We build layup stations for solar modules, rent them to module plants and repair them ourselves.
Each station needs a floor-mounted six-axis handling arm with a vacuum hand, to take cell strings from belts at its sides, turn them and lay them on the glass.

1. Volume: 600 a year, hand included.
2. It carries 13 kg at the tool face, hand included, with the wrist centre up to 1,388 mm from the waist axis.
3. Belts may stand on any side, so the waist has no dead sector. Half a turn at full load and reach takes at most 1.5 s, there and back ten times a minute, day and night.
4. It returns to a taught place within 0.1 mm.
5. The hand lifts brittle strings up to 500 mm long and 0.5 kg, and reports that it holds them. Other hands must fit: ISO 9409-1-40-4-M6.
6. Our frame has four M10 threads in two rows 324 mm apart, 126 mm apart along each row. The waist stands 23 mm off the pattern's middle, along the rows. We need ±20 mm of adjustment along the rows, and a replacement arm must go back to the same place. The foot must also fit our M12 pattern, 250 mm square.
7. The footprint is at most 400 by 400 mm, plugs aside. Total mass is at most 170 kg.
8. 200 V, 24 V and air at 5 bar come from our cabinet, to the back of the foot.
9. It works in a dry hall at 10 to 40 °C. Fingers can't reach drives or wires; apart from supply and earth leads at the foot, only the hand's lines may run outside.
10. When power fails it holds its load. It keeps its positions while off, also while anything that runs down is replaced.
11. On site, we change the waist, shoulder and elbow motors without unbolting the joint, and the hand's lines without opening the arm's own wiring.
12. The maker is a machine shop with a sand foundry behind it. The foundry sets at most twelve chills on a casting, and the shop can't heat treat castings.

The designer's answer:

I number the axes J1 (waist) to J6 (tool). The reach splits into 130 mm from J1 forward to J2, 565 mm of upper arm, and a 690 mm forearm offset by 65 mm: 130 + 565 + √(690² + 65²) = 1,388 mm. The tool face lies 97 mm beyond the wrist centre.

The worst static case is the arm held out level. At J2 the load gives 13 × 9.81 × 1.36 = 173 Nm, and my mass tally for the links adds about 290 Nm, so J2 must hold some 460 Nm. J3 needs about 170 Nm by the same sum. J1 carries no weight in its torque, but it swings about 60 kg m², of which the load is 13 × 1.48² = 28. Half a turn in 1.5 s, with the speed capped at 234°/s, asks for 5.6 rad/s², or roughly 330 Nm. Over the six-second cycle that averages 230 Nm (rms). The link shares are estimates until the first arm is weighed.

## Two cheeks at the shoulder and elbow

A one-sided shoulder is simpler, but J1's 900 Nm peak then tries to twist the arm off one reducer. Its two ball rows are 31 mm apart, which makes 29 kN a row before the contact angle helps. With a second cheek and a bearing about 198 mm from the reducer's, the couple falls to 4.5 kN. So J2 and J3 are both forks: a cycloidal reducer in one cheek, and a thin-section bearing on a hollow steel trunnion in the other. The cables cross the joint through that trunnion.

The J2 motor is 160 mm long and its reducer 70 mm. The cheek and its cover are only 86 mm deep, so a motor there would stick far out. I put it in the upper arm's barrel, on the axis. It leaves through the trunnion: about 130 mm across the corners in a 142 mm bore, with 21 mm for the 18 mm harness beside the flats that carry no sockets. J3 repeats this one size down.

| Axis | Motor, total ratio | Rated / peak Nm | Speed |
|---|---|---|---|
| J1 | 1 kW, 121 | 305 / 900 | 234°/s |
| J2 | 1.5 kW, 160 | 600 / 1,500 | 164°/s |
| J3 | 750 W, 120 | 228 / 610 | 219°/s |
| J4 | 200 W, 80 | 35 / 98 | 375°/s |
| J5 | 200 W, 93 | 28 / 57 | 375°/s |
| J6 | 100 W, 50 | 11 / 23 | 720°/s |

Rated torque is motor torque through the gearing at 80 % (70 % for strain-wave units), or the reducer's own rating if that is lower. For J1, 3.18 × 121 × 0.8 gives about 305 Nm. No motor has to pass 6,000 rpm.

Ten M12 bolts hold the J2 carrier. At 40 kN each and a friction of 0.12 they grip 10 × 40 × 0.12 × 57 mm = 2.7 kNm, against the 1.5 kNm peak. Two diamond dowels back them up.

## A waist that passes a full turn

A fixed stop takes its own width out of the circle. I let the waist turn ±190° and put a loose dog between the striker on the turning side and the buffers in the base. The dog slides in a curved channel under the base's deck. Its foot is 31.4 mm wide and its stem passes a 20 mm slot, so it bears under 5.7 mm of deck on each side and can't tip. A full-speed run holds ½ × 60 × 4.08² = 500 J. Over 35 mm of buffer that is 14 kN on average; I expect about twice that at the peak. The striker meets the 18 × 30 mm stem 18.5 mm above its foot, so 28 kN × 18.5 mm / 2,700 mm³ gives some 190 MPa of bending. This blow is why the base is ductile iron. J2 and J3 have bought buffers 1 to 2° beyond their ranges. J4 to J6 have only the controller's limits.

The J1 motor stands upright behind the axis and drives the reducer's centre gear through a pinion. That leaves the middle free for a fixed cable tube.

## A slim wrist

A J5 motor on the wrist itself would widen it and add mass at full reach. I lay it across the forearm, 115 mm behind J5, and drive a flat strain-wave unit by belt. J4 is a hollow unit with its motor below, also on a belt, so the harness runs through the middle. The J6 motor lies inside the wrist body. J5 allows 13 kg only up to about 110 mm beyond the tool face, and J6 up to 86 mm off its axis.

The hand has eight 15 mm bellows cups with 5 mm of stroke in four pairs, fed by a two-channel ejector with a vacuum switch. At half a bar each cup pulls 8.8 N, so eight hold 70 N against a 5 N string. At full reach the waist's swing adds 0.5 × √(24.6² + 8.3²) = 13 N sideways; at a friction of 0.3 that takes 13 / 0.3 + 5 = 48 N in all.

## Made in sand, sheet and bar

The upper arm is about 770 mm long and hollow. At 600 a year, metal dies for pieces of that size and with such cores don't suit the volume, and a welded box would need many seams and still distort under its bearing seats. The six load-bearing arm links are sand-cast in A356 and arrive from the foundry in temper T6. They get 1.3° of draft and 2 mm of stock on machined faces. The domed covers are cast too, with 4 mm walls. Panels, brackets and clamp rings are laser-cut steel; tubes, trunnions and the tool flange are turned; the hand is mostly flat aluminium bar and plate. Motors, reducers, bearings, belts, the J2 and J3 buffers, valves and air fittings are bought.

Twelve chills don't reach every thick place. I expect small shrinkage voids at the base's gate, in the shoulder's turntable and in the rear corner of the upper arm's crotch, and want the first castings X-rayed there.

## Wires, assembly and repair

The harness rises through J1, crosses J2 and J3 through their trunnions and passes through J4. It is clamped on both sides of these joints and lies loose between the clips, so that each wire twists by itself. The hand's lines plug into a coupler under a plate on the forearm and loop over the wrist outside.

The J1 drive is built under the shoulder and lowered into the base. The upper arm goes between the cheeks, then reducer, trunnion and motor; the elbow follows in the same way, then forearm, wrist and hand. The harness is threaded up from the base before the covers close. Pins through two links set the zeros of J1, J2, J3 and J5.

## Against the brief

- Volume: the processes suit 600 a year; not costed.
- Load and reach: 1,388 mm met. 13 kg at the tool face is within every rated torque by my mass tally, subject to the offsets above.
- Full turn: met, 380°. Half a turn in 1.5 s: met on paper, 330 Nm against a 900 Nm peak and 230 rms against 305 rated; to be timed. Day and night makes 5.3 million cycles a year; the life of reducers, pinion and castings under that is still to be worked out.
- 0.1 mm: to be tested.
- Hand: holding force met; pickup signal and gentleness to be tested on real strings. The tool face follows the ISO pattern.
- Mounting: met, ±22 mm of slot, a round dowel and a diamond pin for the foot, and M12 on 250 mm.
- Footprint and mass: met, 350 × 340 mm and 151 kg against 400 × 400 mm and 170 kg.
- Supply: met, on a panel at the back of the base.
- Hall: the bearings' press fits stay tight to about 60 °C; joint temperature under full duty is to be tested.
- Fingers: met. The seams are 2 mm at the turntable and 4 mm beside the barrels, too narrow for the 12 mm test finger, but unsealed, so this arm isn't for wet or very dusty places. Only supply, earth and the hand's lines run outside: met.
- Power failure: every motor has a spring brake. J2's must hold 460 / 160 = 2.9 Nm; to be tested. Three battery cells could be changed one by one if each had its own diode; the diodes aren't in the model yet, so keeping positions isn't shown until that circuit is drawn and tried.
- Repair: met for the J1, J2 and J3 motors, with the link slung and the harness unclipped for the last two. The hand's loop comes off by itself: met.
- Maker's limits: kept, but the voids above stay open. Those sections must be thinned or better fed, or their strength shown with voids, before release.

Three more weak spots remain. The J4 motor's bracket surrounds the cable tube, so the forearm must come off and the harness be drawn back before the bracket comes out; a bracket split at the tube would cure that and has yet to be drawn. With J5 beyond about 100° the hand can swing into the forearm, so the station's program must limit J6 there. Harness life in twisting is unproven and needs an endurance run over the joints' full travel before release.

design.py (build123d, millimetres) builds the pieces and their assembly, and ends with product, the parts list, where each made piece names the folder of its shop programs. Its other words: bodies: what moves as one, the first standing still; joins: how the copies of a body hold; joints: a tree, each at 0 in the pose drawn; stops: copies that meet at the end of a range; couples: gears, screws, belts and cables; followers: pushed along until they touch; order: each copy with the way it comes from, and how far; show: about six seconds of the product at work; stands: false if it is held, hung or bolted down; mounted: what a wall, door or bench holds; pushed: stays until it is moved on; yearly: how many are made in a year; spec: the ratings, loads, sizes and flows of such a product; drives: what moves each axis; tools: tool points with their payload; unit: two parts of one bought reducer or screw; harnesses: wires and cables with their ends, holds and runs, cut to length; tolerances: datums, sizes and fits that matter, by piece. Part 1 of 5:

FILE: design.py
"""Enclosed six-axis arm, 13 kg and 1388 mm reach, with a vacuum hand for solar string layup.

Each link is drawn in its own frame: x forward, z up, the reducers on the +y side and the cables on the -y side.
"""

import math
from functools import cache
from typing import NamedTuple

from build123d import *


class Cut(NamedTuple):
    """A machined feature, cut from `side`. It opens at `level` on that axis, at `spots` in the other two coordinates.
    A face (oblong) or land (round) takes `depth` of stock off down to the level; all others go `depth` below it."""

    name: str
    kind: str  # face, land, bore, back bore, seat (a fitting bore with a lead-in), slot, groove, arc, sink, chamfer, drill, ream, pin (reamed to its floor), tap, tap through
    side: str
    level: float
    spots: list
    size: float | tuple  # of a groove: width, run and direction; of an arc: width, radius and half its angle
    depth: float
    cored: float = 0  # the diameter or width that is open already
    lean: float = 0  # of a hole from above, toward +x


class Motor(NamedTuple):
    side: float
    length: float
    pilot: float
    pcd: float
    screw: int
    shaft: float
    shaft_length: float
    key: float
    watts: int
    amps: float
    grams: int
    encoder: float
    socket: str  # the way the mouths of its two sockets look, back or out; or leads
    pilot_length: float = 2.5


class Cycloid(NamedTuple):
    """Lengths are counted from the carrier's face."""

    flange: float
    pcd: float
    bolts: int
    bolt: int
    pilot: float
    back: float
    flange_from: float
    flange_to: float
    length: float
    carrier: float
    carrier_pcd: float
    carrier_holes: int
    carrier_bolt: int
    bore: float
    face_ring: float  # bore of the O-ring in the carrier's face


class Support(NamedTuple):
    """The sealed bearing on a joint's cable side. Its outer ring is pressed in and clamped, and its inner ring floats on the journal."""

    bore: float
    outside: float
    width: float
    shoulder: float  # bore of the shoulder behind the outer ring, and of the clamp ring before it
    press: float  # off the seat; in aluminium it stays tight up to 60 C
    screws: int
    kilonewtons: float
    grams: int


def ring(pcd, count, start=0.0, centre=(0, 0)):
    turns = [math.radians(start + 360 * k / count) for k in range(count)]
    return [(centre[0] + pcd / 2 * math.cos(t), centre[1] + pcd / 2 * math.sin(t)) for t in turns]


def polar(radius, *turns):
    """Spots at these angles to both sides of +x."""
    return [ring(2 * radius, 1, side)[0] for turn in turns for side in both(turn)]


def grid(us, vs):
    return [(u, v) for u in us for v in vs]


def both(v):
    return (-v, v)


def belt_centres(small, large, teeth):
    b = (teeth - (small + large) / 2) * BELT_PITCH / 4
    return b + math.sqrt(b * b - ((large - small) * BELT_PITCH / math.pi) ** 2 / 8)


# ---- General
PITCH = {3: 0.5, 4: 0.7, 5: 0.8, 6: 1.0, 8: 1.25, 10: 1.5, 12: 1.75, 14: 1.5}  # M14 is the fine thread of DIN 906 plugs
TAP_DRILL = {3: 2.5, 4: 3.3, 5: 4.2, 6: 5.0, 8: 6.8, 10: 8.5, 12: 10.2, 14: 12.5}
CLEAR = {3: 3.4, 4: 4.5, 5: 5.5, 6: 6.6, 8: 9, 10: 11, 12: 13}
HEAD = {3: (5.5, 2.5), 4: (7, 3), 5: (8.5, 4), 6: (10, 5), 8: (13, 6), 10: (16, 8), 12: (18, 10)}  # ISO 4762: head, key
WASHERS = {4: (4.3, 8, 0.5), 12: (13, 24, 2.5)}  # DIN 6798, ISO 7089
NUTS = {4: (7, 3.2), 6: (10, 5.2)}  # ISO 4032
SIDES = {"+X": (1, 0, 0), "-X": (-1, 0, 0), "+Y": (0, 1, 0), "-Y": (0, -1, 0), "+Z": (0, 0, 1), "-Z": (0, 0, -1)}
MIDDLE = [(0, 0)]
STOCK = 2  # on cast faces that are machined
DRAFT = math.tan(math.radians(1.3))
LEAD_IN = 0.5
FIT, LARGE_FIT, JOURNAL_FIT = 0.04, 0.1, 0.02  # a pilot's play, off the shaft; in milled seats over 100 across; of the ground trunnions
PRESS, LIGHT_PRESS = 0.03, 0.015  # off the hole, for bought dowels; the second in hardened steel
DIAMOND_PLAY, DIAMOND_LAND = 0.04, 0.2  # a diamond pin's head: its play in an H7 hole, and the width of its two lands in diameters
SMALL_PIN = (6, 14, 6)  # the diamond pin that clocks the neck and the hand's pieces about a dowel or spigot: diameter, length and head
DOWEL_POSITION = 0.04  # the zone in which the axis of a dowel hole lies
RUN = 0.3  # between the fixed and the moving parts of bought units
COVER_WALL, GASKET_SHEET, GASKET = 4, 1.2, 1  # gaskets as cut and as squeezed
CORD, CORD_GROOVE = 2, (2.8, 1.6)  # O-rings and their grooves
THIN_CORD, THIN_GROOVE = 1.5, (1.9, 1.2)  # those round the carriers' bolts and the J2 motor's pilot

PLATE = (350, 340, 20)
J2_AT = (130, 450)
UPPER_ARM, ELBOW_OFFSET, FOREARM = 565, 65, 690
FLANGE_AT = 97
POSE = {"J1": 0, "J2": -7, "J3": 125, "J4": 0, "J5": 62, "J6": 0}
RANGE = {"J1": (-190, 190), "J2": (-90, 150), "J3": (-10, 157.5), "J4": (-200, 200), "J5": (-120, 120), "J6": (-360, 360)}

# ---- Drives
MOTORS = {
    "J1": Motor(80, 137, 70, 90, 5, 14, 24, 5, 1000, 6.0, 3600, 16, "back"),
    "J2": Motor(100, 160, 95, 115, 6, 19, 55, 6, 1500, 8.5, 5600, 30, "back", 5),
    "J3": Motor(80, 130, 70, 90, 5, 19, 35, 6, 750, 4.5, 3100, 26, "back"),
    "J4": Motor(60, 94, 50, 70, 4, 11, 25, 4, 200, 1.4, 1300, 16, "back"),
    "J5": Motor(60, 94, 50, 70, 4, 11, 25, 4, 200, 1.4, 1300, 16, "out"),
    "J6": Motor(40, 96, 30, 45, 3, 8, 17, 2, 100, 0.9, 650, 16, "leads"),
}
MOTOR_FLANGE, BRAKE_LENGTH = 8, 22
SOCKET_BACK, SOCKET_OUT = 54, 34  # from the motor's flange to a mouth that looks back, and to the middle of one that looks out
PLUG_SIZES = {"Mini-Fit 2x4": (18.4, 10, 9.2), "Micro-Fit 2x4": (13.3, 7.3, 6.2), "Micro-Fit 2x3": (10.3, 7.3, 6.2), "DF11 2x4": (10.4, 5.4, 4.7)}  # mouth and depth
LEAD_GLAND, LEAD_MOUTH = (5, 7.4, 10), (23, 39)  # the J6 leads' strain relief lies along the motor: bore, outside, length; off the axis, behind the flange
CYCLOIDS = {
    "J1": Cycloid(222, 204, 8, 10, 182, 182, 22, 46, 68, 168, 146, 9, 10, 70, 118),
    "J2": Cycloid(183, 168, 16, 8, 151, 146, 27, 49, 70, 138, 114, 12, 12, 36, 88),
    "J3": Cycloid(140, 128, 16, 5, 114, 112, 21, 41, 58, 104, 86, 12, 8, 30, 66),
}
CARRIER_DOWELS = {"J2": (12, 28, 12.5), "J3": (8, 24, 10.5)}  # two of the carrier's holes take diamond dowels: diameter, length, and how far they enter the barrel
CRANK_WAYS = {"J2": (56, 12), "J3": (44, 9)}  # circle and bore of the openings that pass grease through the carrier
RATIO = {"J1": 32.54, "J2": 160, "J3": 120, "J4": 50, "J5": 100, "J6": 50}
GEAR_MODULE, CENTRE_TEETH, PINION_TEETH, GEAR_WIDTH, PINION_WIDTH, BACKLASH = 1, 104, 28, 10, 12, 0.06
PINION_HUB = (24, 8)
BELT_PITCH, BELT_WIDTH, BELT_BACK, BELT_LAND = 3, 9, 0.8, 0.38  # HTD 3M
BELTS = {"J4": (30, 48, 71), "J5": (30, 28, 106)}  # teeth of the motor's pulley, the reducer's pulley and the belt
PULLEY_HUB, PULLEY_HUB_R, PULLEY_RIM, PULLEY_LENGTH, PULLEY_AT = 6.5, 12, 1.1, 19, 5.5
BELT_AT = PULLEY_AT + (PULLEY_HUB + PULLEY_LENGTH) / 2
SEAL, SEAL_PRESS = (40, 52, 5), 0.2  # lip seal on the J1 tube, and the oversize of its rubber rim
SUPPORTS = {
    "J2": Support(150, 176, 13, 168, 0.07, 8, 21, 550),
    "J3": Support(140, 156, 8, 151, 0.06, 8, 11, 190),
    "J5": Support(40, 52, 7, 48, 0.02, 4, 3.4, 32),
}
SUPPORT_SUNK, CLAMP_RIM, CLAMP_NIP = 5, 8, 0.1  # a bearing under its hub's face; the clamp ring beyond it; how far it stands proud of its seat
SUPPORT_BACKING = {"J2": 5, "J3": 3}  # the shoulder behind the outer ring
BUFFER, SMALL_BUFFER, BUFFER_STUD = (40, 30), (30, 30), (8, 10)  # each can be squeezed by 12 before castings meet
ZERO_PIN, TICK = 5, (2, 0.5)  # the pin that is put through two links to set an axis's zero; width and depth of a zero mark

# ---- Base
FOOT, FOOT_T, FOOT_R = 300, 22, 20
FOOT_BOLTS, FOOT_DOWELS = grid(both(125), both(125)), grid([101], both(135))
FOOT_PIN = (8, 30, 14)  # a round dowel places the foot and a diamond pin clocks it: diameter, length, and how far they enter the foot
BASE_TOP, BASE_DECK, CARRIER_Z = 208, 42, 54
DRUM = [(0, 20), (149, 20), (149, FOOT_T), (138, FOOT_T, 10), (138, 138, 12), (146, 148, 12), (146, BASE_TOP + STOCK), (0, BASE_TOP + STOCK)]
DRUM_INSIDE, DECK_DRAINS = 128, polar(69, 60) + polar(106, 148)
BASE_PORTS, RATING_PAD = (138, grid((-10, -29), [87])), (-28, 26, 100, 127, 0.8)
BOX_HALF, BOX_TOP, BOX_WALL = 95, 186, 9
BASE_LUG = (-112, -50, -143, 143, 184, 206)
PANEL_X, SHEET = -FOOT / 2, 2
PANEL_FACE = PANEL_X - GASKET - SHEET
PANEL, PANEL_Z = (182, 72), 61
PANEL_SCREWS = grid(both(85), both(30)) + [(0, 30)]
SOCKET_Y, SOCKET_D, SOCKET_SCREWS = 52, 34, grid(both(17), both(17))
AIR_INLETS, DRAIN_OUTLET = grid((0, 21), [-16]), (-21, -16)
BATTERY_COVER, BATTERY_Z = (134, 82), 141
BATTERY_SCREWS = grid(both(61), both(32))
BOARD, BOARD_HOLES, STANDOFF = (100, 62, 1.6), grid(both(45), both(26)), 8
BOARD_R, BOARD_PLUG, CELLS = 2, 42, grid([15], (-18, 0, 18))
HOLDER_HOLES = [(-2.75, -6), (-49.25, 6)]  # of an AA holder, from its plus pin
EARTH_AT = (-87, 134)
INNER_EARTHS, PANEL_EARTH = polar(108, 134), (0, 12)
GREASE_DRAIN, GREASE_DRAIN_Z = (-38, 24), 34  # from the lowest point of the J1 reducer
# J1 stops beyond a full turn: a striker pushes a dog along a channel under the deck, onto a buffer at either end
CHANNEL_R, CHANNEL_WIDTH, CHANNEL_Z, CHANNEL_END, CHANNEL_WALL = 106, 32, 12, 117, (82, 138)  # its ends are angles; its wall's radius and angle
DOG_HALF, DOG_STEM, DOG_HEIGHT, DOG_PLAY = 32, (30, 18), 52.5, 0.3  # half the angle of its foot; its stem along and across the channel
DOG_FOOT = BASE_DECK - CHANNEL_Z - DOG_PLAY
STRIKER, STRIKER_T, STRIKER_MEETS, STRIKER_DOWELS = (92.5, 118), 20, 22, grid([-104], both(16))
STRIKER_PLAY = 0.1  # of its dowels in the reducer's flange, so that both go in
DOG_TRAVEL, DOG_OVERRUN = RANGE["J1"][1] + 1.5 - 180 + STRIKER_MEETS, 19
J1_BUFFER, STOP_COVER, STOP_COVER_END, STOP_COVER_T, STOP_COVER_GRIP = (23, 25), (75, 136), 127, 10, 5
STOP_COVER_SCREWS, STOP_COVER_DRAINS = polar(83, 20, 60, 100) + polar(128.5, 20, 60, 100), polar(CHANNEL_R, 30, 110)
J1_ZERO = (139, 0)
TUBE_SCREWS, TUBE_FLANGE, TUBE_BORE, TUBE_TOP = ring(53, 3), (64, 3), 35, 156
LINER_BORE = 31

# ---- Shoulder
GEAR_CASE_D, GEAR_CASE_TOP, GEAR_ROOM, GEAR_ROOM_TOP = 232, 148, 170, 138
GEAR_CASE_Z = CARRIER_Z + CYCLOIDS["J1"].flange_to
GEAR_Z = CARRIER_Z + CYCLOIDS["J1"].length + 2
GEAR_SCREWS, GEAR_BORE = ring(59, 4, 45), 48
J1_MOTOR = (-GEAR_MODULE * (CENTRE_TEETH + PINION_TEETH) / 2, 0)
NECK, NECK_Z, TABLE_Z, DECK_Z = 122, GEAR_CASE_TOP - 3, BASE_TOP + 2, 266
NECK_DOWEL_TURN = 67.5
NECK_DOWELS = ring(CYCLOIDS["J1"].pcd, 2, NECK_DOWEL_TURN)
TURNTABLE = [(0, NECK_Z - STOCK), (NECK, NECK_Z - STOCK), (NECK, TABLE_Z), (149, TABLE_Z), (149, 238, 3), (141, 244, 8), (134, 420), (0, 420)]
TURNTABLE_ROOM = [(0, 130), (90, 130), (90, 174, 3), (114, 180, 5), (114, 219, 3), (131, 221, 6), (131, DECK_Z - 9, 6), (0, DECK_Z - 9)]
RAMP = [(-150, 436, 155), (-230, 352, 96)]
SHOULDER_CHEEK = [(*J2_AT, 110), (64, 335, 87)]
SHOULDER_GAP, SHOULDER_SEAM, SHOULDER_WALL, SHOULDER_BLEND = 94, 152, 8, 5
CHEEK_RIBS, CHEEK_RIB_Y = [[(142, 351, 5), (8, 277, 5)], [(48, 393, 5), (104, 265, 5)]], 144  # crossed, under the J2 reducer
SHOULDER_COVERS = {1: [(150, 1.4, 0), (162, 2.6, 4), (171, 6, 14), (177, 12, 30), (180, 22, 48)],
                   -1: [(150, 1.4, 0), (160, 2.6, 4), (168, 6, 14), (173, 12, 30), (176, 22, 48)]}  # y, inset, retreat of the tail
SHOULDER_BLOCK = (-58, 48, -149.5, 149.5, TABLE_Z + 1, 262)
REAR_RIM, REAR_RIM_TOP, REAR_RIM_SPAN = 166, 236, [(0, 0), (-100, 108), (-190, 55), (-190, -55), (-100, -108)]
SHOULDER_PAD = [(149, 558, 3), (111, 558, 3), (111, 548, 3), (149, 548, 3)]
SHOULDER_STOP = [(89, 550, 3), (57, 550, 3), (57, 525, 3), (89, 535, 3)]
SHOULDER_PADS = [(204, 445, 90), (56, 445, 90), (72, 332, 0)]  # x, z, turn
PAD, PAD_HOLES = (43, 13, 3), 30
J2_CAP_SCREWS = ring(122, 2, 90)
SHOULDER_COVER_SCREWS = [(130, 550), (229, 438), (126, 287), (-8, 306), (36, 484)]
HOOD, HOOD_SIDE, HOOD_Z = (137, 86, -6), [(-170, 263), (-47, 314), (60, 314)], DECK_Z + GASKET  # radius, half width, front
HOOD_SCREWS = {273: grid([-117], both(52)), 306: grid([-19], both(77))}  # by the level under their heads
BRIDGE, BRIDGE_TOP, BUFFER_WALL = (-4, 40), 305, 14  # a hollow beam ties the cheeks together and carries the rear buffers
J2_REAR_BUFFERS = grid([sum(BRIDGE) / 2], both(40))
J2_FRONT_SEAT, J2_FRONT_LEAN, J2_FRONT_BUFFERS, J2_FRONT_HALF = (124, 257), 50, both(25), 50  # square to the arm as it lands
J2_ZERO = (96, 0)  # from the axis, with the arm upright

# ---- Upper arm
ARM = [(0, 0, 107), (1052, 390, -1010), (-12, 500, 30), (-73, 500, 30), (-30, 70, 83)]
ARM_ROOM = [(0, 0, 100), (1052, 390, -1017), (9, 348, 20), (-12, 419, 20), (-28, 436, 18), (-76, 443, 20), (-30, 70, 76)]
ARM_HALF, ARM_EDGE, ARM_WALL, ARM_HUB = 80, 18, 7, (104, 90)
ARM_BAND, ARM_BAND_Y, ARM_BAND_SPAN = 134, 85, [(0, 0), (80, 160), (-60, 220), (-160, 100)]
ARM_GATE = [(8, -106.5, 1), (8, -102, 1), (-8, -102, 1), (-8, -106.5, 1)]  # the pad that the casting is fed through
ZERO_PLATES = [(47, 116), (-101, 74)]
ELBOW_CHEEK = [(0, UPPER_ARM, 102), (-45, 312, 59)]
ELBOW_GAP, ELBOW_SEAM, CROTCH, CROTCH_R = 70, 112, 470, 106
CROTCH_BEVEL = [(-22, 464), (10, 441), (38, 356), (48, 356), (48, 480)]
J3_FOLD_SEAT, J3_FOLD_LEAN, BUFFER_POCKET = (23, 359.5), 69, 50  # sunk into the front, square to the folded elbow's belly
J3_REAR_BUFFER, J3_REAR_SEAT, J3_REAR_POCKET = (-89, 51), CROTCH - 8, (-120, -70, 32)  # sunk into the crotch, under the elbow's lug
J3_ZERO = (0, -85)  # from the axis, with the forearm square to the arm
CHEEK_ROWS, CHEEK_FLOOR, CHEEK_SCREW = [(ELBOW_GAP, 0, 0), (ELBOW_SEAM + STOCK, 1.1, 29)], 11, (100.5, [(102, UPPER_ARM)])
ELBOW_COVER = [(110, 1, 26), (122, 2.2, 42), (132, 6, 62), (138, 12, 84), (141, 22, 104)]
ELBOW_PADS = [(35, 461, 78), (-66, 486, 78)]
J3_CAP_SCREWS, ELBOW_COVER_SCREW = ring(100, 2, 78), [(-22, 445)]
ELBOW_COVER_SCREWS = [(0, 657), (89, 541), (24, 384), (-92, 380), (-92, 565)]
ARM_RIBS, RIB_EDGE, STOP_RIB = (165, 285), -36, (-76, 12)  # the last backs the wall that lands on the rear buffers
HATCH, HATCH_AT, HATCH_SCREWS = (116, 124), (-28, 178), grid(both(52), (-56, 0, 56))
CARRIER_Y = {"J2": 87, "J3": 63}
MOTOR_Y, SHAFT_WAYS = {"J2": 68, "J3": 47}, {"J2": 80, "J3": 60}
CAPS = {"J2": (8, 4, 12), "J3": (6, 3.5, 10)}  # flange, wall and lid of the grease caps
CENTRE_PLUG = (14, 10, 7)  # in each lid, over the screw in the motor's shaft: thread, length and key
# Grease goes in at a nipple in the barrel, crosses the reducer from the motor's side, and leaves by the lid's lower port; the upper one vents
BARREL_NIPPLES, GREASE_PORTS = {"J2": (102.3, 80, 105), "J3": (91, 55, -105)}, ring(70, 2, 90)  # radius, y and lean
TRUNNIONS = {"J2": (160, 108, 71), "J3": (144, 82, 52)}  # bore in the cheek, and how far out flange and mouth lie
TRUNNION_SCREWS, TRUNNION_FLANGE, TRUNNION_WALL = {"J2": (6, 8), "J3": (5, 8)}, (12, 6), 4  # thread and count; width and thickness

# ---- Elbow and forearm, about the J4 line. Outlines are circles: x, z, radius, and how far the crown falls to the side.
FOREARM_HALF, FOREARM_WALL, FOREARM_EDGE = 64, 6, 4
CROWN = [(0, 0), (0.3, 0.06), (0.6, 0.26), (0.82, 0.52), (0.94, 0.76), (1, 1)]
J3_AT = (0, -ELBOW_OFFSET)
ELBOW = [(320, 44, 30, 19), (15, -6, 80, 19), (*J3_AT, 103, 7), (128, -115, -28, 7), (207, -45, 42, 7), (284, -126, -59, 7), (320, -46, 20, 7)]
EXTENSION = [(462, 36, 30, 10), (280, 44, 30, 19), (280, -36, 30, 7), (462, -35, 30, 7)]
FORK = [(FOREARM, 0, 61, 5), (436, 37, 30, 11), (436, -35, 30, 7)]
J4_SEAM, FORK_SEAM, FORK_SPIGOT = 290, 449, 76
ELBOW_HUB = (95, 66)
LID_Z, LID_END, LID_ROUND, LID_OPENING = 52, 250, (30, 66), (-18, 238, -48, 48)
LID_SCREWS, LID_PAD = grid((8, 123, 242), both(55)) + [(-27, 0)], (140, 232, -32, 32, 0.8)
ELBOW_PAD = [(277, 73, 3), (261, 73, 3), (261, 66, 3), (277, 66, 3)]
J3_LUG, J3_LUG_Y, J3_PLATE = [(-27, 60, 4), (-39, 60, 4), (-47, 50, 4), (-54, 15, 4), (-27, 15, 4)], (40, 62), (-32, 54)
NIPPLE_NOTCH = [(5, 20, 3), (-5, 20, 3), (-5, 3, 3), (5, 3, 3)]  # it sinks the J3 nipple clear of the arm's crotch
BELLY_RIB = (216, 224, -67)  # it backs the wall that lands on the folding buffer
J4_SEAT, J4_WALL, J4_FLANGE, J4_BODY, J4_OUTPUT = 272, 14, (115, 9), 90, (76, 21)  # hollow strain wave unit 25
J4_SCREWS, J4_OUTPUT_SCREWS, J4_INPUT_SCREWS, J4_INPUT_END = ring(102, 12, 15), ring(57, 12), ring(35.5, 6), -33.5
# The J4 motor hangs to one side of the axis, so that sliding its bracket across the ledges tensions the belt
J4_MOTOR_X, J4_SLANT, J4_SHIFT = 209, 21, 4
J4_MOTOR = ring(2 * belt_centres(*BELTS["J4"]), 1, J4_SLANT - 90)[0]
J4_LEDGE, J4_LEDGE_GAP, J4_BRACKET_SCREWS, BRACKET_T, BRACKET_END, BRACKET_HALF = 30, 31.5, grid([188], both(37.5)), 3, 180, 47
EXTENSION_WALL, J4_TUBE, J4_RECESS = 310, (23, 27, 38, 47), 4  # the tube's bore, outside, seat and collar
J4_TAIL, J4_TAIL_PLAY = (26, 203, 218), 1.5  # its tail reaches through the motor's bracket: diameter, end and root
FORK_BOLTS, FORK_WALL, FORK_CABLE_WAY = grid(both(32), both(38)), 11, 60
FORK_HALF, FORK_GAP, FORK_CROTCH, FORK_ROOM = 52, 44, 622, (615, 51)
NOSE_ROOM, NOSE_SWING, CROTCH_FILL = [(0, 50), (41, 50), (41, 80), (27, 93), (27, 130), (0, 130)], 122.5, (12, 26)  # the crotch is hollowed for the wrist's nose
COUPLER, COUPLER_Z, COUPLER_SCREW = (516, 541, -26, 2), (-18, 17), (529, -12)  # the hand's lines plug in here
FORK_EARTH, J5_ZERO = (590, -32), (0, 39)
OUTLET_PLATE, OUTLET_T, OUTLET_PLATE_X, OUTLET_Z = (144, 100), 3, 535, 58
OUTLET_SCREWS, OUTLET_AT = grid(both(67), both(41)), (-4, -14)
FORK_RIB, FORK_RIB_TOP, FORK_RIB_SCREWS = [(618, 65, 2), (613, 65, 2), (612, 56, 2), (618, 56, 2)], 67, grid([615.5], both(24))
WRIST_COVER = [(FOREARM, 0, 58), (476, 47, 13), (476, -47, 13)]
WRIST_COVER_ROWS = [(51, 0, 0), (65, 0.4, 0), (75, 1.2, 11), (80, 4, 15), (82, 8, 15)]
WRIST_COVER_SCREWS = grid([474], both(51)) + grid([619], both(52)) + [(742, 0)]
WRIST_COVER_BOSSES = grid([565], both(41))
J5_MOTOR_X = FOREARM - belt_centres(*BELTS["J5"])
J5_PLATE, J5_PLATE_SCREWS = (-48, 31, 46), grid((-36, 18), both(40))  # from the motor's axis
J5_FACE, J5_OUTPUT, J5_PILOT, J5_BODY, J5_FLANGE = 30, 54, 18, 74, (90, 5)  # flat strain wave unit 20
J5_SCREWS, J5_OUTPUT_SCREWS = ring(82, 8, 22.5), ring(30, 8)
SLEEVE_SCREWS, SLEEVE_FLANGE, SLEEVE_D, SLEEVE_BORE = ring(54, 4, 45), (67, 3), SUPPORTS["J5"].bore, 32
SLEEVE_SCREW = (4, 10, 8.96)  # thread, length and head; countersunk, as the J6 leads sweep over them

# ---- Wrist, about the wrist centre, x along J6
WRIST_R, WRIST_HALF, WRIST_ROOM, NOSE_R = 55, 41, (49, -26, 22), 39
NOSE_BORE_END, LEAD_GROOVE, J5_OUTPUT_GRIP = 36, (-17, 26, 50), 5  # the J6 leads slide in along the groove: its y, diameter and depth
LEAD_POST, LEAD_POSTS, LEAD_POST_Y = (8, 40, 6), [(6, 8), (-2, -10)], -21  # on the J6 motor, out through the sleeve: across flats, length and stud
J6_SEAT, J6_BACK, J6_MOTOR_X, J6_FACE, J6_BODY, J6_FLANGE = 70, 58, 51, 85, 56, (76, 6)  # flat strain wave unit 17
J6_PILOT, J6_SCREWS, J6_BACK_SCREWS, J6_OUTPUT_SCREWS = 41, ring(68, 8, 22.5), ring(49, 4, 15), ring(38, 12, 15)
TOOL_SCREWS, TOOL_DOWEL, TOOL_PILOT, TOOL_RECESS, TOOL_THREAD = ring(40, 4, 45), ring(40, 1), 50, 25, 6  # ISO 9409-1-40-4-M6
TOOL_FLANGE_SCREWS = polar(19, 75, 105, 165)  # those of the reducer's threads that lie clear of the tool's
J6_ZERO, J6_ZERO_PIN = (62, 88.5), 3  # a gauge with two pins lines the flange up with the nose, at 180 degrees

# ---- Hand, about the middle of the flange's face
BEAM, BEAM_Z, BEAM_T = (4, 62, -40, 290), -66, 8
ADAPTER, ADAPTER_T, ADAPTER_SCREWS, ADAPTER_DOWELS = (-26, 62, -40, 40), 12, grid((12, 54), both(32)), grid([33], both(32))
ADAPTER_Z, SPACER_SPIGOT, SPACER_BORE = BEAM_Z + ADAPTER_T, 5, 15
CUP_PLATE, CUP_PLATE_T, CUP_PLATE_SLITS = (-25, 86, -154, 294), 4, (-70, 70, 210)
CUP_PLATE_Z = BEAM_Z - BEAM_T - CUP_PLATE_T
BEAM_SCREWS = grid((14, 52), (112, 250))
STEM, STEM_PORT = (12, 44), 32
STEMS = {(-15, 280): 50, (75, 280): 120, (-15, 140): 250, (75, 140): 290, (-15, 0): 110, (75, 0): 70,
         (-15, -140): 110, (75, -140): 70}  # and where each one's port looks
EJECTOR, EJECTOR_H, EJECTOR_SCREWS = (17, 82, 150, 222), 32, grid([27], (172, 204))
COILS, VACUUM_SWITCH = (4, 17, 150, 222), (-22, 4, 172, 222)
COIL_PLUG, SWITCH_STRIP, SWITCH_SCREW, HAND_LEAD_Z = (11, 20, 10), 4, (-8, 176), BEAM_Z + 18  # the plug's width, height and length
END_PLATE_SCREWS, THROTTLE, THROTTLE_KNOB = grid((24, 42, 57, 75), [-38]), (166, 192, -44, -36), (186, -40)
SUPPLY_PORTS, FRONT_PORT, EJECTOR_PLUGS = [(158, -55), (208, -40)], [(33, -59)], grid((44, 70), [-47])
REAR_PORTS = [(24, -52), (74, -56), (28, -41), (62, -56), (40, -41), (50, -56)]
MANIFOLD, MANIFOLD_H, MANIFOLD_SCREWS, MANIFOLD_PORTS = (5, 55, 270, 288), 14, [(10, 275), (17, 283)], grid((27, 39), [-59])
MANIFOLD_GALLERY = [(279, -59)]
JUNCTION, JUNCTION_H, JUNCTION_SCREWS = (12, 52, 66, 92), 17, [(18, 79), (46, 79)]
JUNCTION_LID, JUNCTION_SOCKET = 4, (18, 10, 7)  # the spare socket's width, height and length

# ---- Cable clips: link, side, level, spot of the screw, turn, bundle
CLIPS = {
    "base": ("base", "-Z", 28, (-50, -18), 90, 20),
    "shoulder": ("shoulder", "-Y", -112, (48, 326), -20, 20),
    "arm": ("arm", "-Y", RIB_EDGE - 4, (-5, ARM_RIBS[0]), 0, 18),
    "cheek": ("arm", "-Y", -87, (-18, 425), -10, 16),
    "elbow": ("elbow", "+Z", 21, (8, -38), -90, 16),
    "forearm": ("forearm", "+Z", -12, (481, 3), 90, 14),
    "fork": ("forearm", "-Y", -FORK_HALF, (554, 3), 90, 6),
    "leads": ("forearm", "-Y", -FORK_HALF, (642, -14), 70, 5),
    "post": ("wrist", "-Y", LEAD_POST_Y - LEAD_POST[1], LEAD_POSTS[0], -125, 5),
    "hand": ("hand", "+Z", BEAM_Z, (56, 52), 180, 12),
}
CLIP_WIDTH, CLIP_BAND, CLIP_REACH = 12, 2, 8


# ================================================================ Shapes that many pieces are built from


def at(side, level, spot=(0, 0), turn=0):
    """The place on the face that looks toward `side`, with z pointing out of it."""
    origin = list(spot)
    origin.insert("XYZ".index(side[1]), level)
    return Plane(tuple(origin), x_dir=(0, 1, 0) if side[1] == "X" else (1, 0, 0), z_dir=SIDES[side]).location * Rot(0, 0, turn)


def about(centre, spots):
    return [(centre[0] + u, centre[1] + v) for u, v in spots]


def turned(profile):
    """Revolves (r, z) corners about z; a third number rounds that corner."""
    with BuildPart() as body:
        with BuildSketch(Plane.XZ) as section:
            Polygon(*[corner[:2] for corner in profile], align=None)
            for r, z, radius in (corner for corner in profile if len(corner) == 3):
                fillet(section.vertices().sort_by_distance((r, z, 0))[0], radius)
        revolve(axis=Axis.Z)
    return body.part


def rod(side, spot, d, start, end):
    """A cylinder along the axis of `side`, from one level to another."""
    return at(side, start, spot) * Solid.make_cylinder(d / 2, abs(end - start))


def tube(bore, d, start, end):
    return turned([(bore / 2, start), (d / 2, start), (d / 2, end), (bore / 2, end)])


def block(x0, x1, y0, y1, z0, z1, radius=0, along=None):
    """A box, with all its edges rounded, or those along one axis."""
    with BuildPart() as body:
        with Locations((x0, y0, z0)):
            Box(x1 - x0, y1 - y0, z1 - z0, align=Align.MIN)
        if radius:
            fillet(body.edges().filter_by(along) if along else body.edges(), radius)
    return body.part


def sector(inner, outer, start, end, low, high):
    """Part of a ring about z, between two angles."""
    with BuildPart() as body:
        with BuildSketch(Plane.XZ.rotated((0, 0, start))):
            Polygon((inner, low), (outer, low), (outer, high), (inner, high), align=None)
        revolve(axis=Axis.Z, revolution_arc=end - start)
    return body.part


def prism(corners, start, end):
    """A polygon of (x, z) corners, drawn from one y to another."""
    return Solid.extrude(Face(Wire.make_polygon([(x, start, z) for x, z in corners])), (0, end - start, 0))


def outline(circles, y):
    """The band drawn anticlockwise round circles (x, z, r) in the plane at y; a negative r is a hollow."""
    pairs = list(zip(circles, circles[1:] + circles[:1]))
    turns = [math.atan2(z1 - z0, x1 - x0) - math.acos((r0 - r1) / math.hypot(x1 - x0, z1 - z0)) for (x0, z0, r0), (x1, z1, r1) in pairs]

    def on(circle, turn):
        return Vector(circle[0] + circle[2] * math.cos(turn), y, circle[1] + circle[2] * math.sin(turn))

    edges = []
    for k, (circle, following) in enumerate(pairs):
        start, end = turns[k - 1], turns[k]
        middle = start + ((end - start) % math.tau - math.tau * (circle[2] < 0)) / 2
        edges += [Edge.make_three_point_arc(on(circle, start), on(circle, middle), on(circle, end)), Edge.make_line(on(circle, end), on(following, end))]
    return Wire(edges)


def swell(circles, rows, side=1, wall=0, ruled=False):
    """A cheek or cover, lofted through rows (y, inset, retreat of the tail toward the first circle); with `wall`, the room inside it."""
    (hx, hz, hr), tail = circles[0], circles[1:]
    toward = (Vector(hx, hz) - Vector(sum(c[0] for c in tail), sum(c[1] for c in tail)) / len(tail)).normalized()
    sections = [outline([(hx, hz, hr - inset - wall)] + [(x + toward.X * retreat, z + toward.Y * retreat, r - inset - wall) for x, z, r in tail],
                        side * (y - wall)) for y, inset, retreat in rows]
    return Solid.make_loft(sections, ruled or len(rows) == 2)


def boss(circles, start, end, side=1):
    """An outline that rises from one y to another with the pattern's draft."""
    return swell(circles, [(start, 0, 0), (end, (end - start) * DRAFT, 0)], side)


def slab(circles, half, edge=0):
    """An outline drawn to both sides of the parting at y = 0, with draft and rounded edges."""
    with BuildPart() as body:
        add(swell(circles, [(y, abs(y) * DRAFT, 0) for y in (-half, 0, half)], ruled=True))
        if edge:
            rims = body.edges().group_by(Axis.Y)
            fillet(rims[0] + rims[-1], edge)
    return body.part


def crowned(circles, wall=0):
    """A length of the forearm: flat sides, with a top and a bottom that arch between them."""
    rows = [(-y, fall) for y, fall in CROWN[:0:-1]] + CROWN
    with BuildPart() as body:
        add(Solid.make_loft([outline([(x, z, r - wall - fall * crown) for x, z, r, crown in circles], y * (FOREARM_HALF - wall)) for y, fall in rows]))
        rims = body.edges().group_by(Axis.Y)
        fillet(rims[0] + rims[-1], FOREARM_EDGE)
    return body.part


def hub(spot, radius, half):
    """A joint's barrel about y, drafted both ways."""
    return at("+Y", 0, spot) * turned([(0, -half), (radius - half * DRAFT, -half), (radius, 0), (radius - half * DRAFT, half), (0, half)])


def cut_room(cut):
    """What one cut takes away, with its level on z = 0."""
    if cut.kind in ("face", "slot"):
        w, h = cut.size
        with BuildPart() as room:
            with BuildSketch():
                if cut.kind == "face":
                    RectangleRounded(w, h, 10)
                else:
                    SlotOverall(max(w, h), min(w, h), rotation=90 * (h > w))
            extrude(amount=cut.depth + 0.5 if cut.kind == "face" else -cut.depth)
        return room.part
    if cut.kind in ("groove", "arc"):
        width, run, turn = cut.size
        with BuildPart() as room:
            with BuildSketch():
                if cut.kind == "arc":
                    SlotArc(Edge.make_circle(run, start_angle=-turn, end_angle=turn), width)
                else:
                    with Locations(*ring(run, 1, turn)):
                        SlotCenterToCenter(run, width, rotation=turn)
            extrude(amount=cut.depth, dir=(0, 0, -1))
        return room.part
    r, floor = cut.size / 2, -cut.depth
    if cut.kind == "chamfer":
        return turned([(0, floor - r), (r + cut.depth, 0), (0, 0)])
    if cut.kind == "land":
        return Solid.make_cylinder(r, cut.depth + 0.5)
    if cut.kind == "seat":
        return turned([(0, floor), (r, floor), (r, -LEAD_IN), (r + LEAD_IN, 0), (0, 0)])
    if cut.kind in ("tap", "ream"):
        pilot, end = (TAP_DRILL[cut.size] / 2, floor - 2 * PITCH[cut.size]) if cut.kind == "tap" else (r - 0.1, floor - 0.5)
        return turned([(0, end - 0.6 * pilot), (pilot, end), (pilot, floor), (r, floor), (r, 0), (0, 0)])
    return turned([(0, floor - 0.6 * r * (cut.kind == "drill")), (r, floor), (r, 0), (0, 0)])


def cut_places(cut):
    return [at(cut.side, cut.level, spot) * Rot(0, cut.lean, 0) for spot in cut.spots]


def machine(cuts):
    """Takes the cuts out of the piece that is being built."""
    for cut in cuts:
        room = cut_room(cut)
        with Locations(*cut_places(cut)):
            add(room, mode=Mode.SUBTRACT)


def sunk_screws(side, top, seat, under, spots, d):
    """Counterbored holes for cap screws whose heads bear on the level `seat`."""
    return [Cut("counterbores", "sink", side, top, spots, HEAD[d][0] + 1, abs(top - seat)),
            Cut("screw holes", "drill", side, seat, spots, CLEAR[d], abs(seat - under))]


def notched_screws(side, top, seat, under, spots, turns):
    """Holes for M4 screws whose heads lie in notches, open toward the edge of a cover."""
    return [*(Cut("screw notch", "groove", side, top, [spot], (HEAD[4][0] + 1, 12, turn), abs(top - seat)) for spot, turn in zip(spots, turns)),
            Cut("screw holes", "drill", side, seat, spots, CLEAR[4], abs(seat - under))]


def buffer_threads(level, spots, lean=0):
    return Cut("buffer threads", "tap through", "+Z", level, spots, BUFFER_STUD[0], BUFFER_WALL, lean=lean)


def clip_seat(name, faced=True):
    _, side, level, spot, _, _ = CLIPS[name]
    return [Cut("clip seat", "land", side, level, [spot], 17, STOCK)] * faced + [Cut("clip thread", "tap", side, level, [spot], 5, 10)]


def clip_post(name, foot):
    _, side, level, spot, _, _ = CLIPS[name]
    return rod(side, spot, 14, foot, level + STOCK * sum(SIDES[side]))


def case_bolts(joint, centre=(0, 0)):
    return ring(CYCLOIDS[joint].pcd, CYCLOIDS[joint].bolts, 180, centre)


def carrier_dowels(joint, centre=(0, 0)):
    return ring(CYCLOIDS[joint].carrier_pcd, 2, 90, centre) if joint in CARRIER_DOWELS else []


def carrier_bolts(joint, centre=(0, 0)):
    return [spot for spot in ring(CYCLOIDS[joint].carrier_pcd, CYCLOIDS[joint].carrier_holes, 0, centre) if spot not in carrier_dowels(joint, centre)]


def motor_screws(joint, centre=(0, 0)):
    return ring(MOTORS[joint].pcd, 4, 45, centre)


def trunnion_screws(joint, centre=(0, 0)):
    return ring(TRUNNIONS[joint][0] + TRUNNION_FLANGE[0] + 1, TRUNNION_SCREWS[joint][1], 35, centre)


def clamp_screws(joint, centre=(0, 0)):
    return ring(SUPPORTS[joint].outside + CLAMP_RIM, SUPPORTS[joint].screws, 45, centre)


def motor_seat(joint):
    return MOTORS[joint].pilot_length + 1


def case_seat(joint):
    return CARRIER_Y[joint] + CYCLOIDS[joint].flange_from


def cap_top(joint):
    return CARRIER_Y[joint] + CYCLOIDS[joint].length + 1 + CAPS[joint][2]


def cheek_cuts(joint, centre, gap):
    """A fork's seats: the reducer's case in one cheek, the trunnion in the other."""
    gear, seat, (bore, flange, _) = CYCLOIDS[joint], case_seat(joint), TRUNNIONS[joint]
    return [
        Cut("reducer face", "land", "+Y", seat, [centre], gear.flange + 3, STOCK, gear.pilot - 2 * STOCK),
        Cut("reducer seat", "seat", "+Y", seat, [centre], gear.pilot, seat - gap + 1, gear.pilot - 2 * STOCK),
        Cut("reducer threads", "tap through", "+Y", seat, case_bolts(joint, centre), gear.bolt, seat - gap),
        Cut("trunnion face", "land", "-Y", -flange, [centre], bore + 2 * TRUNNION_FLANGE[0] + 2, STOCK, bore - 2 * STOCK),
        Cut("trunnion seat", "seat", "-Y", -flange, [centre], bore, flange - gap + 1, bore - 2 * STOCK),
        Cut("trunnion threads", "tap through", "-Y", -flange, trunnion_screws(joint, centre), TRUNNION_SCREWS[joint][0], flange - gap),
    ]


def support_cuts(joint, centre, half, cored):
    bearing, sunk = SUPPORTS[joint], SUPPORT_SUNK + CLAMP_NIP
    return [
        Cut("clamp ring recess", "bore", "-Y", -half, [centre], bearing.outside + 2 * CLAMP_RIM + 1, sunk, cored),
        Cut("bearing seat", "seat", "-Y", sunk - half, [centre], bearing.outside - bearing.press, bearing.width - CLAMP_NIP, cored),
        Cut("clamp ring threads", "tap", "-Y", sunk - half, clamp_screws(joint, centre), 3, 7),
    ]


def grease_inlet(joint, centre=(0, 0)):
    """A drilling from the barrel's rim to the shaft way, between two of the carrier's bolts. The nipple seals in its thread."""
    radius, y, lean = BARREL_NIPPLES[joint]
    (x, z), = ring(2 * radius, 1, 90 - lean, centre)
    return [
        Cut("grease inlet", "drill", "+Z", z, [(x, y)], TAP_DRILL[6], radius - SHAFT_WAYS[joint] / 2 + 1, lean=lean),
        Cut("nipple thread", "tap", "+Z", z, [(x, y)], 6, 8, lean=lean),
    ]


def barrel_cuts(joint, centre, radius, half):
    """A barrel's seats: the carrier outside its wall, the motor inside it, and the support bearing opposite."""
    gear, motor, face, seat, bore = CYCLOIDS[joint], MOTORS[joint], CARRIER_Y[joint], MOTOR_Y[joint], SUPPORTS[joint].shoulder
    cored, (dowel, _, enters) = SHAFT_WAYS[joint] - 2 * STOCK, CARRIER_DOWELS[joint]
    return [
        Cut("hub face", "land", "+Y", half, [centre], 2 * radius + 2, STOCK, cored),
        Cut("carrier seat", "seat", "+Y", half, [centre], gear.carrier, half - face, cored),
        Cut("shaft way", "bore", "+Y", face, [centre], SHAFT_WAYS[joint], face - seat + STOCK + 1, cored),
        Cut("motor seat", "back bore", "+Y", seat + motor_seat(joint), [centre], motor.pilot, motor_seat(joint) + STOCK + 0.5, SHAFT_WAYS[joint]),
        Cut("carrier threads", "tap through", "+Y", face, carrier_bolts(joint, centre), gear.carrier_bolt, face - seat + STOCK),
        Cut("carrier dowel holes", "ream", "+Y", face, carrier_dowels(joint, centre), dowel, enters + 0.5),
        Cut("motor threads", "tap through", "+Y", face, motor_screws(joint, centre), motor.screw, face - seat + STOCK),
        Cut("hub face", "land", "-Y", -half, [centre], 2 * radius + 2, STOCK, bore - 2 * STOCK),
        Cut("cable opening", "bore", "-Y", -half, [centre], bore, support_depth(joint) + 1, bore - 2 * STOCK),
        *support_cuts(joint, centre, half, bore),
        Cut("motor face", "land", "-Y", seat, [centre], motor.pcd + 13, STOCK, cored),
        *grease_inlet(joint, centre),
    ]


def support_depth(joint):
    return SUPPORT_SUNK + SUPPORTS[joint].width + SUPPORT_BACKING[joint]


def support_boss(joint, centre, radius, half):
    """The barrel's end wall is thickened inward round the bearing."""
    return rod("+Y", centre, 2 * radius + 4, -half, support_depth(joint) - half)


def barrel_wall(joint, centre, half):
    """The thick wall between carrier and motor, with the motor's raised face."""
    wall, face, seat = CYCLOIDS[joint].carrier / 2 + 4, MOTORS[joint].pcd / 2 + 5, MOTOR_Y[joint]
    return at("+Y", 0, centre) * turned([(0, seat - STOCK), (face, seat - STOCK), (face, seat + 1), (wall, seat + 1), (wall + 6, half), (0, half)])


def make_panel(size, holes, thickness=SHEET, radius=6):
    """A flat panel; holes are (spots, diameter)."""
    with BuildPart() as panel:
        with BuildSketch():
            RectangleRounded(*size, radius)
            for spots, d in holes:
                with Locations(*spots):
                    Circle(d / 2, mode=Mode.SUBTRACT)
        extrude(amount=thickness)
    return panel.part


def make_casting(body, rooms, cuts):
    with BuildPart() as casting:
        add(body)
        for room in rooms:
            add(room, mode=Mode.SUBTRACT)
        machine(cuts)
    return casting.part


def make_round(profile, cuts=()):
    with BuildPart() as piece:
        add(turned(profile))
        machine(cuts)
    return piece.part


# ================================================================ Base

MOUNTING_PLATE_CUTS = [
    Cut("foot threads", "tap through", "+Z", PLATE[2], FOOT_BOLTS, 12, PLATE[2]),
    Cut("dowel holes", "ream", "+Z", PLATE[2], FOOT_DOWELS, FOOT_PIN[0] - PRESS, PLATE[2]),
    Cut("slots to the frame", "slot", "+Z", PLATE[2], grid(both(162), (-40, 86)), (11, 56), PLATE[2]),
]


def make_mounting_plate():
    with BuildPart() as plate:
        add(make_panel(PLATE[:2], [], PLATE[2]))
        machine(MOUNTING_PLATE_CUTS)
    return plate.part


DECK_T = CARRIER_Z - BASE_DECK + STOCK
CHANNEL = Cut("channel for the stop dog", "arc", "-Z", CHANNEL_Z, MIDDLE, (CHANNEL_WIDTH, CHANNEL_R, CHANNEL_END), BASE_DECK - CHANNEL_Z, CHANNEL_WIDTH - 2 * STOCK)

BASE_CUTS = [
    Cut("mounting face", "face", "-Z", 0, MIDDLE, (FOOT + 20, FOOT + 20), STOCK),
    Cut("tube face", "land", "-Z", BASE_DECK, MIDDLE, TUBE_FLANGE[0] + 2, STOCK, SEAL[0] - 2 * STOCK),
    Cut("O-ring recess", "bore", "-Z", BASE_DECK, MIDDLE, SEAL[0] + 2 * CORD_GROOVE[0], CORD_GROOVE[1], SEAL[0] - 2 * STOCK),
    Cut("tube seat", "seat", "-Z", BASE_DECK + CORD_GROOVE[1], MIDDLE, SEAL[0], 16, SEAL[0] - 2 * STOCK),
    *sunk_screws("-Z", BASE_DECK - STOCK, BASE_DECK, CARRIER_Z + 4, carrier_bolts("J1"), CYCLOIDS["J1"].carrier_bolt),
    Cut("tube threads", "tap", "-Z", BASE_DECK, TUBE_SCREWS, 4, 8.5),
    Cut("foot holes", "drill", "-Z", 0, FOOT_BOLTS, 14, FOOT_T),
    Cut("dowel holes", "ream", "-Z", 0, FOOT_DOWELS, FOOT_PIN[0], FOOT_T),
    Cut("earth thread", "tap through", "-Z", 0, [EARTH_AT], 4, FOOT_T),
    Cut("seat of the stop cover", "bore", "-Z", 0, MIDDLE, 2 * STOP_COVER[1] + 2, CHANNEL_Z, 2 * STOP_COVER[0]),
    CHANNEL,
    Cut("slot for the dog's stem", "arc", "-Z", BASE_DECK, MIDDLE, (DOG_STEM[1] + 2, CHANNEL_R, DOG_TRAVEL + DOG_OVERRUN + 8), CARRIER_Z - BASE_DECK),
    Cut("stop cover threads", "tap", "-Z", CHANNEL_Z, STOP_COVER_SCREWS, 6, 13),
    Cut("inner earth threads", "tap", "-Z", CHANNEL_Z, INNER_EARTHS, 4, 10),
    Cut("grease drain face", "land", "-Z", GREASE_DRAIN_Z, [GREASE_DRAIN], 17, STOCK),
    Cut("grease drain", "tap through", "-Z", GREASE_DRAIN_Z, [GREASE_DRAIN], 5, CARRIER_Z + 3 - GREASE_DRAIN_Z),
    *clip_seat("base"),
    Cut("top rim", "land", "+Z", BASE_TOP, MIDDLE, 296, STOCK, 2 * NECK),
    Cut("carrier seat", "seat", "+Z", CARRIER_Z + 3, MIDDLE, CYCLOIDS["J1"].carrier, 3, SEAL[0]),
    Cut("groove to the grease drain", "groove", "+Z", CARRIER_Z, [GREASE_DRAIN], (8, 16, -32), 3),
    Cut("zero pin hole", "ream", "+Z", BASE_TOP, [J1_ZERO], ZERO_PIN, 7),
    Cut("lifting threads", "tap through", "+Z", BASE_LUG[5], grid([-99], both(129)), 12, BASE_LUG[5] - BASE_LUG[4]),
    Cut("panel face", "face", "-X", PANEL_X, [(0, 108)], (2 * BOX_HALF + 24, 180), STOCK),
    Cut("panel threads", "tap", "-X", PANEL_X, about((0, PANEL_Z), PANEL_SCREWS[:-1]), 4, 10),
    Cut("cover threads", "tap through", "-X", PANEL_X, about((0, PANEL_Z), PANEL_SCREWS[-1:]) + about((0, BATTERY_Z), BATTERY_SCREWS), 4, BOX_WALL),
    Cut("datum pad", "face", "-Z", FOOT_T, [(0, FOOT / 2 + 13)], (80, 24), FOOT_T),
    Cut("drain holes in the deck", "drill", "-Z", BASE_DECK - STOCK, DECK_DRAINS, CLEAR[6], DECK_T + 3),
    Cut("threads for a cable clamp, plugged", "tap through", "+Y", *BASE_PORTS, 6, 14),
]


@cache
def base_body():
    with BuildPart() as body:
        with BuildSketch(Plane.XY.offset(-STOCK)):
            RectangleRounded(FOOT, FOOT, FOOT_R)
        extrude(amount=FOOT_T + STOCK)
        add(turned(DRUM))
        add(block(PANEL_X - STOCK, -60, -BOX_HALF, BOX_HALF, FOOT_T - 4, BOX_TOP, 4, Axis.X))
        add(block(*BASE_LUG, 4, Axis.Z))
        x0, x1, low, high, proud = RATING_PAD
        add(block(x0, x1, 100, 150, low, high, 2, Axis.Y) & rod("+Z", (0, 0), 2 * (BASE_PORTS[0] + proud), 0, BASE_TOP))
        add(block(-28, 28, FOOT / 2 - 2, FOOT / 2 + 1 + STOCK, 2, 19, 3, Axis.Y))  # datum pad
    return body.part


def channel_plan(width):
    with BuildSketch() as plan:
        SlotArc(Edge.make_circle(CHANNEL_R, start_angle=-CHANNEL_END, end_angle=CHANNEL_END), width)
    return plan.sketch


@cache
def base_rooms():
    inside, throat, under, low, (wall, wall_end) = DRUM_INSIDE, NECK + 3, BASE_DECK - STOCK, CHANNEL_Z - STOCK, CHANNEL_WALL
    with BuildPart() as room:
        add(turned([(0, -20), (inside, -20), (inside, under, 6), (SEAL[0] / 2 - STOCK, under), (SEAL[0] / 2 - STOCK, CARRIER_Z + 3), (88, CARRIER_Z + 3), (91, CARRIER_Z, 3),
                    (inside, CARRIER_Z, 6), (inside, 142, 8), (inside + 8, 152, 8), (inside + 8, 190, 4), (throat, 198), (throat, 230), (0, 230)]))
        add([clip_post("base", BASE_DECK), rod("+Z", GREASE_DRAIN, 14, GREASE_DRAIN_Z - STOCK, BASE_DECK)], mode=Mode.SUBTRACT)
        add(sector(wall, inside + 2, *both(wall_end), low, BASE_DECK), mode=Mode.SUBTRACT)
        add([rod("+Z", spot, 14, low, BASE_DECK) for spot in STOP_COVER_SCREWS[:6]], mode=Mode.SUBTRACT)
        extrude(channel_plan(CHANNEL.cored), amount=under, dir=(0, 0, 1))
        add(block(PANEL_X + BOX_WALL, -94, -79, 79, 24, BOX_TOP - BOX_WALL, 5))
        add(block(PANEL_X - 20, -120, -75, 75, PANEL_Z - 27, PANEL_Z + 24, 6, Axis.X))
        add(block(PANEL_X - 20, -120, -54, 54, BATTERY_Z - 34, BATTERY_Z + 34, 4, Axis.X))
    return [room.part]


def make_base():
    return make_casting(base_body(), base_rooms(), BASE_CUTS)


def dog_foot():
    half = CHANNEL_WIDTH / 2 - DOG_PLAY
    with BuildPart() as foot:
        add(sector(CHANNEL_R - half, CHANNEL_R + half, *both(DOG_HALF), 0, DOG_FOOT))
        fillet(foot.edges().filter_by(Axis.Z), 2)
    return foot.part


def dog_stem():
    along, across = DOG_STEM
    with BuildPart() as stem:
        add(sector(CHANNEL_R - across / 2, CHANNEL_R + across / 2, *both(DOG_HALF), DOG_FOOT, DOG_HEIGHT))
        add(block(0, 2 * CHANNEL_R, *both(along / 2), 0, DOG_HEIGHT), mode=Mode.INTERSECT)
        fillet(stem.edges().filter_by(Axis.Z), 2)
    return stem.part


def make_j1_stop_dog():
    """Its stem stands up through the deck. Its long foot fills the channel, and bears under the deck on both sides of the slot, so that it cannot tip."""
    with BuildPart() as dog:
        add([dog_foot(), dog_stem()])
    return dog.part


def make_j1_stop_buffer():
    """It lies in the channel on +y, between the dog at the end of its travel and the channel's end. Turned over, it serves the other side."""
    wide, high = J1_BUFFER
    with BuildPart() as buffer:
        add(sector(CHANNEL_R - wide / 2, CHANNEL_R + wide / 2, DOG_TRAVEL + DOG_HALF, CHANNEL_WALL[1], 0, high))
        extrude(channel_plan(CHANNEL_WIDTH), amount=high, dir=(0, 0, 1), mode=Mode.INTERSECT)
    return buffer.part


STOP_COVER_CUTS = [Cut("drain holes", "drill", "-Z", 0, STOP_COVER_DRAINS, CLEAR[6], STOP_COVER_T),
                   *sunk_screws("-Z", 0, STOP_COVER_T - STOP_COVER_GRIP, STOP_COVER_T, STOP_COVER_SCREWS, 6)]


def stop_cover_blank():
    with BuildPart() as blank:
        add(sector(*STOP_COVER, *both(STOP_COVER_END), 0, STOP_COVER_T))
        fillet(blank.edges().filter_by(Axis.Z), 5)
    return blank.part


def make_j1_stop_cover():
    with BuildPart() as cover:
        add(stop_cover_blank())
        machine(STOP_COVER_CUTS)
    return cover.part


STRIKER_Z = CARRIER_Z + CYCLOIDS["J1"].flange_from - STRIKER_T
STRIKER_CUTS = [*sunk_screws("-Z", 0, STRIKER_T / 2, STRIKER_T, case_bolts("J1")[:1], 10), Cut("dowel holes", "ream", "-Z", 0, STRIKER_DOWELS, 8 - PRESS, STRIKER_T)]


def striker_blank():
    """Its flanks meet the dog's stem flat."""
    turn = math.radians(STRIKER_MEETS)
    flank = [(-r, (r * math.sin(turn) - DOG_STEM[0] / 2) / math.cos(turn)) for r in STRIKER]
    with BuildPart() as blank:
        with BuildSketch() as plan:
            Polygon(*flank, *[(x, -y) for x, y in flank[::-1]], align=None)
            fillet(plan.vertices(), 2)
        extrude(amount=STRIKER_T)
    return blank.part


def make_j1_striker():
    """Two hardened dowels in the reducer's flange take the blow."""
    with BuildPart() as striker:
        add(striker_blank())
        machine(STRIKER_CUTS)
    return striker.part


def make_panel_gasket():
    with BuildPart() as gasket:
        with BuildSketch():
            for z, (w, h), screws in ((PANEL_Z, PANEL, PANEL_SCREWS), (BATTERY_Z, BATTERY_COVER, BATTERY_SCREWS)):
                with Locations((0, z)):
                    RectangleRounded(w, h + 4, 6)
                    RectangleRounded(w - 24, 48 if z == PANEL_Z else h - 14, 3, mode=Mode.SUBTRACT)
                    with Locations(*screws):
                        Circle(CLEAR[4] / 2, mode=Mode.SUBTRACT)
        extrude(amount=GASKET_SHEET)
    return gasket.part


def make_connector_panel():
    sockets = grid(both(SOCKET_Y), [0])
    return make_panel(PANEL, [(PANEL_SCREWS + [PANEL_EARTH], CLEAR[4]), (sockets, SOCKET_D + 0.5),
                              ([s for c in sockets for s in about(c, SOCKET_SCREWS)], CLEAR[3]), (AIR_INLETS + [DRAIN_OUTLET], 12.4)])


def make_battery_cover():
    return make_panel(BATTERY_COVER, [(BATTERY_SCREWS, CLEAR[4]), (BOARD_HOLES, 4.2)])


def make_battery_board():
    return make_panel(BOARD[:2], [(BOARD_HOLES, 3.2), ([spot for cell in CELLS for spot in about(cell, HOLDER_HOLES)], 2.6)], BOARD[2], BOARD_R)


J1_TUBE = [(TUBE_BORE / 2 + 0.8, -TUBE_FLANGE[1]), (TUBE_FLANGE[0] / 2, -TUBE_FLANGE[1]), (TUBE_FLANGE[0] / 2, 0), ((SEAL[0] - FIT) / 2, 0),
           ((SEAL[0] - FIT) / 2, TUBE_TOP - BASE_DECK - 2),
           (SEAL[0] / 2 - 0.8, TUBE_TOP - BASE_DECK), (TUBE_BORE / 2 + 0.8, TUBE_TOP - BASE_DECK), (TUBE_BORE / 2, TUBE_TOP - BASE_DECK - 2),
           (TUBE_BORE / 2, 0)]
J1_TUBE_CUTS = [Cut("screw holes", "drill", "-Z", -TUBE_FLANGE[1], TUBE_SCREWS, CLEAR[4], TUBE_FLANGE[1])]


def make_j1_cable_tube():
    return make_round(J1_TUBE, J1_TUBE_CUTS)


# Two liners keep the harness off the steel. One is pressed into each end of the tube, over the 20 mm under its collar.
LINER_LENGTH = (TUBE_TOP - BASE_DECK + TUBE_FLANGE[1] - 1) / 2
J1_LINER = [(LINER_BORE / 2 + 2, -3), (SEAL[0] / 2 - 0.8, -3), (SEAL[0] / 2 - 0.8, 0), (TUBE_BORE / 2 + FIT, 0), (TUBE_BORE / 2 + FIT, 20), (TUBE_BORE / 2 - 0.1, 21),
            (TUBE_BORE / 2 - 0.1, LINER_LENGTH), (LINER_BORE / 2 + LEAD_IN, LINER_LENGTH), (LINER_BORE / 2, LINER_LENGTH - 3), (LINER_BORE / 2, 2)]


def make_j1_tube_liner():
    return make_round(J1_LINER)


# ================================================================ Shoulder

GEAR_CASE_PORTS, GEAR_CASE_WELL = grid([20], both(65)), GEAR_CASE_TOP - 5  # plugged vents for the first fill, in wells
GREASE_INLET = (-104, [(38, 131)])  # its nipple looks at the battery window with J1 at zero
GEAR_CASE_CUTS = [
    Cut("reducer face", "land", "-Z", GEAR_CASE_Z, MIDDLE, GEAR_CASE_D + 10, STOCK, CYCLOIDS["J1"].back - 2 * STOCK),
    Cut("reducer seat", "seat", "-Z", GEAR_CASE_Z, MIDDLE, CYCLOIDS["J1"].back, GEAR_Z - GEAR_CASE_Z, GEAR_ROOM),
    Cut("bolt holes", "drill", "-Z", GEAR_CASE_Z, case_bolts("J1")[1:], CLEAR[10], GEAR_CASE_TOP - GEAR_CASE_Z + STOCK),
    Cut("thread under the motor", "tap", "-Z", GEAR_CASE_Z, case_bolts("J1")[:1], 10, 20),
    Cut("top face", "face", "+Z", GEAR_CASE_TOP, MIDDLE, (GEAR_CASE_D + 12, GEAR_CASE_D + 12), STOCK),
    Cut("tube hole", "bore", "+Z", GEAR_CASE_TOP, MIDDLE, SEAL[0] + 4, 11),
    Cut("seal seat", "seat", "+Z", GEAR_CASE_TOP, MIDDLE, SEAL[1], SEAL[2], SEAL[0] + 4),
    Cut("pinion hole", "bore", "+Z", GEAR_CASE_TOP, [J1_MOTOR], 34, 11),
    Cut("motor seat", "seat", "+Z", GEAR_CASE_TOP, [J1_MOTOR], MOTORS["J1"].pilot, motor_seat("J1"), 34),
    Cut("motor threads", "tap", "+Z", GEAR_CASE_TOP, motor_screws("J1", J1_MOTOR), MOTORS["J1"].screw, 12),
    Cut("nipple face", "land", "-X", *GREASE_INLET, 17, 9),
    Cut("grease inlet", "drill", "-X", *GREASE_INLET, TAP_DRILL[6], 31),
    Cut("nipple thread", "tap", "-X", *GREASE_INLET, 6, 8),
    Cut("vents", "tap through", "+Z", GEAR_CASE_WELL, GEAR_CASE_PORTS, 6, GEAR_CASE_WELL - GEAR_ROOM_TOP + 3),
    Cut("dowel holes", "ream", "+Z", GEAR_CASE_TOP, NECK_DOWELS, 6, 8),
]


@cache
def gear_case_body():
    r, low, high = GEAR_CASE_D / 2, GEAR_CASE_Z - STOCK, GEAR_CASE_TOP + STOCK
    with BuildPart() as body:
        add(turned([(0, low), (r, low), (r - (high - low) * DRAFT, high), (0, high)]))
        well = turned([(0, GEAR_CASE_WELL), (8, GEAR_CASE_WELL, 2), (9, high), (0, high)])
        with Locations(*GEAR_CASE_PORTS):
            add(well, mode=Mode.SUBTRACT)
    return body.part


@cache
def gear_case_rooms():
    r = CYCLOIDS["J1"].back / 2 - STOCK
    hollow = turned([(0, GEAR_CASE_Z - 10), (r, GEAR_CASE_Z - 10), (r, GEAR_Z - STOCK, 2), (GEAR_ROOM / 2, GEAR_Z - STOCK), (GEAR_ROOM / 2, GEAR_ROOM_TOP, 2),
                     (0, GEAR_ROOM_TOP)])
    return with_bosses(hollow, "+Z", [(spot, 22, GEAR_ROOM_TOP - 3) for spot in GEAR_CASE_PORTS])


def make_j1_gear_case():
    return make_casting(gear_case_body(), gear_case_rooms(), GEAR_CASE_CUTS)
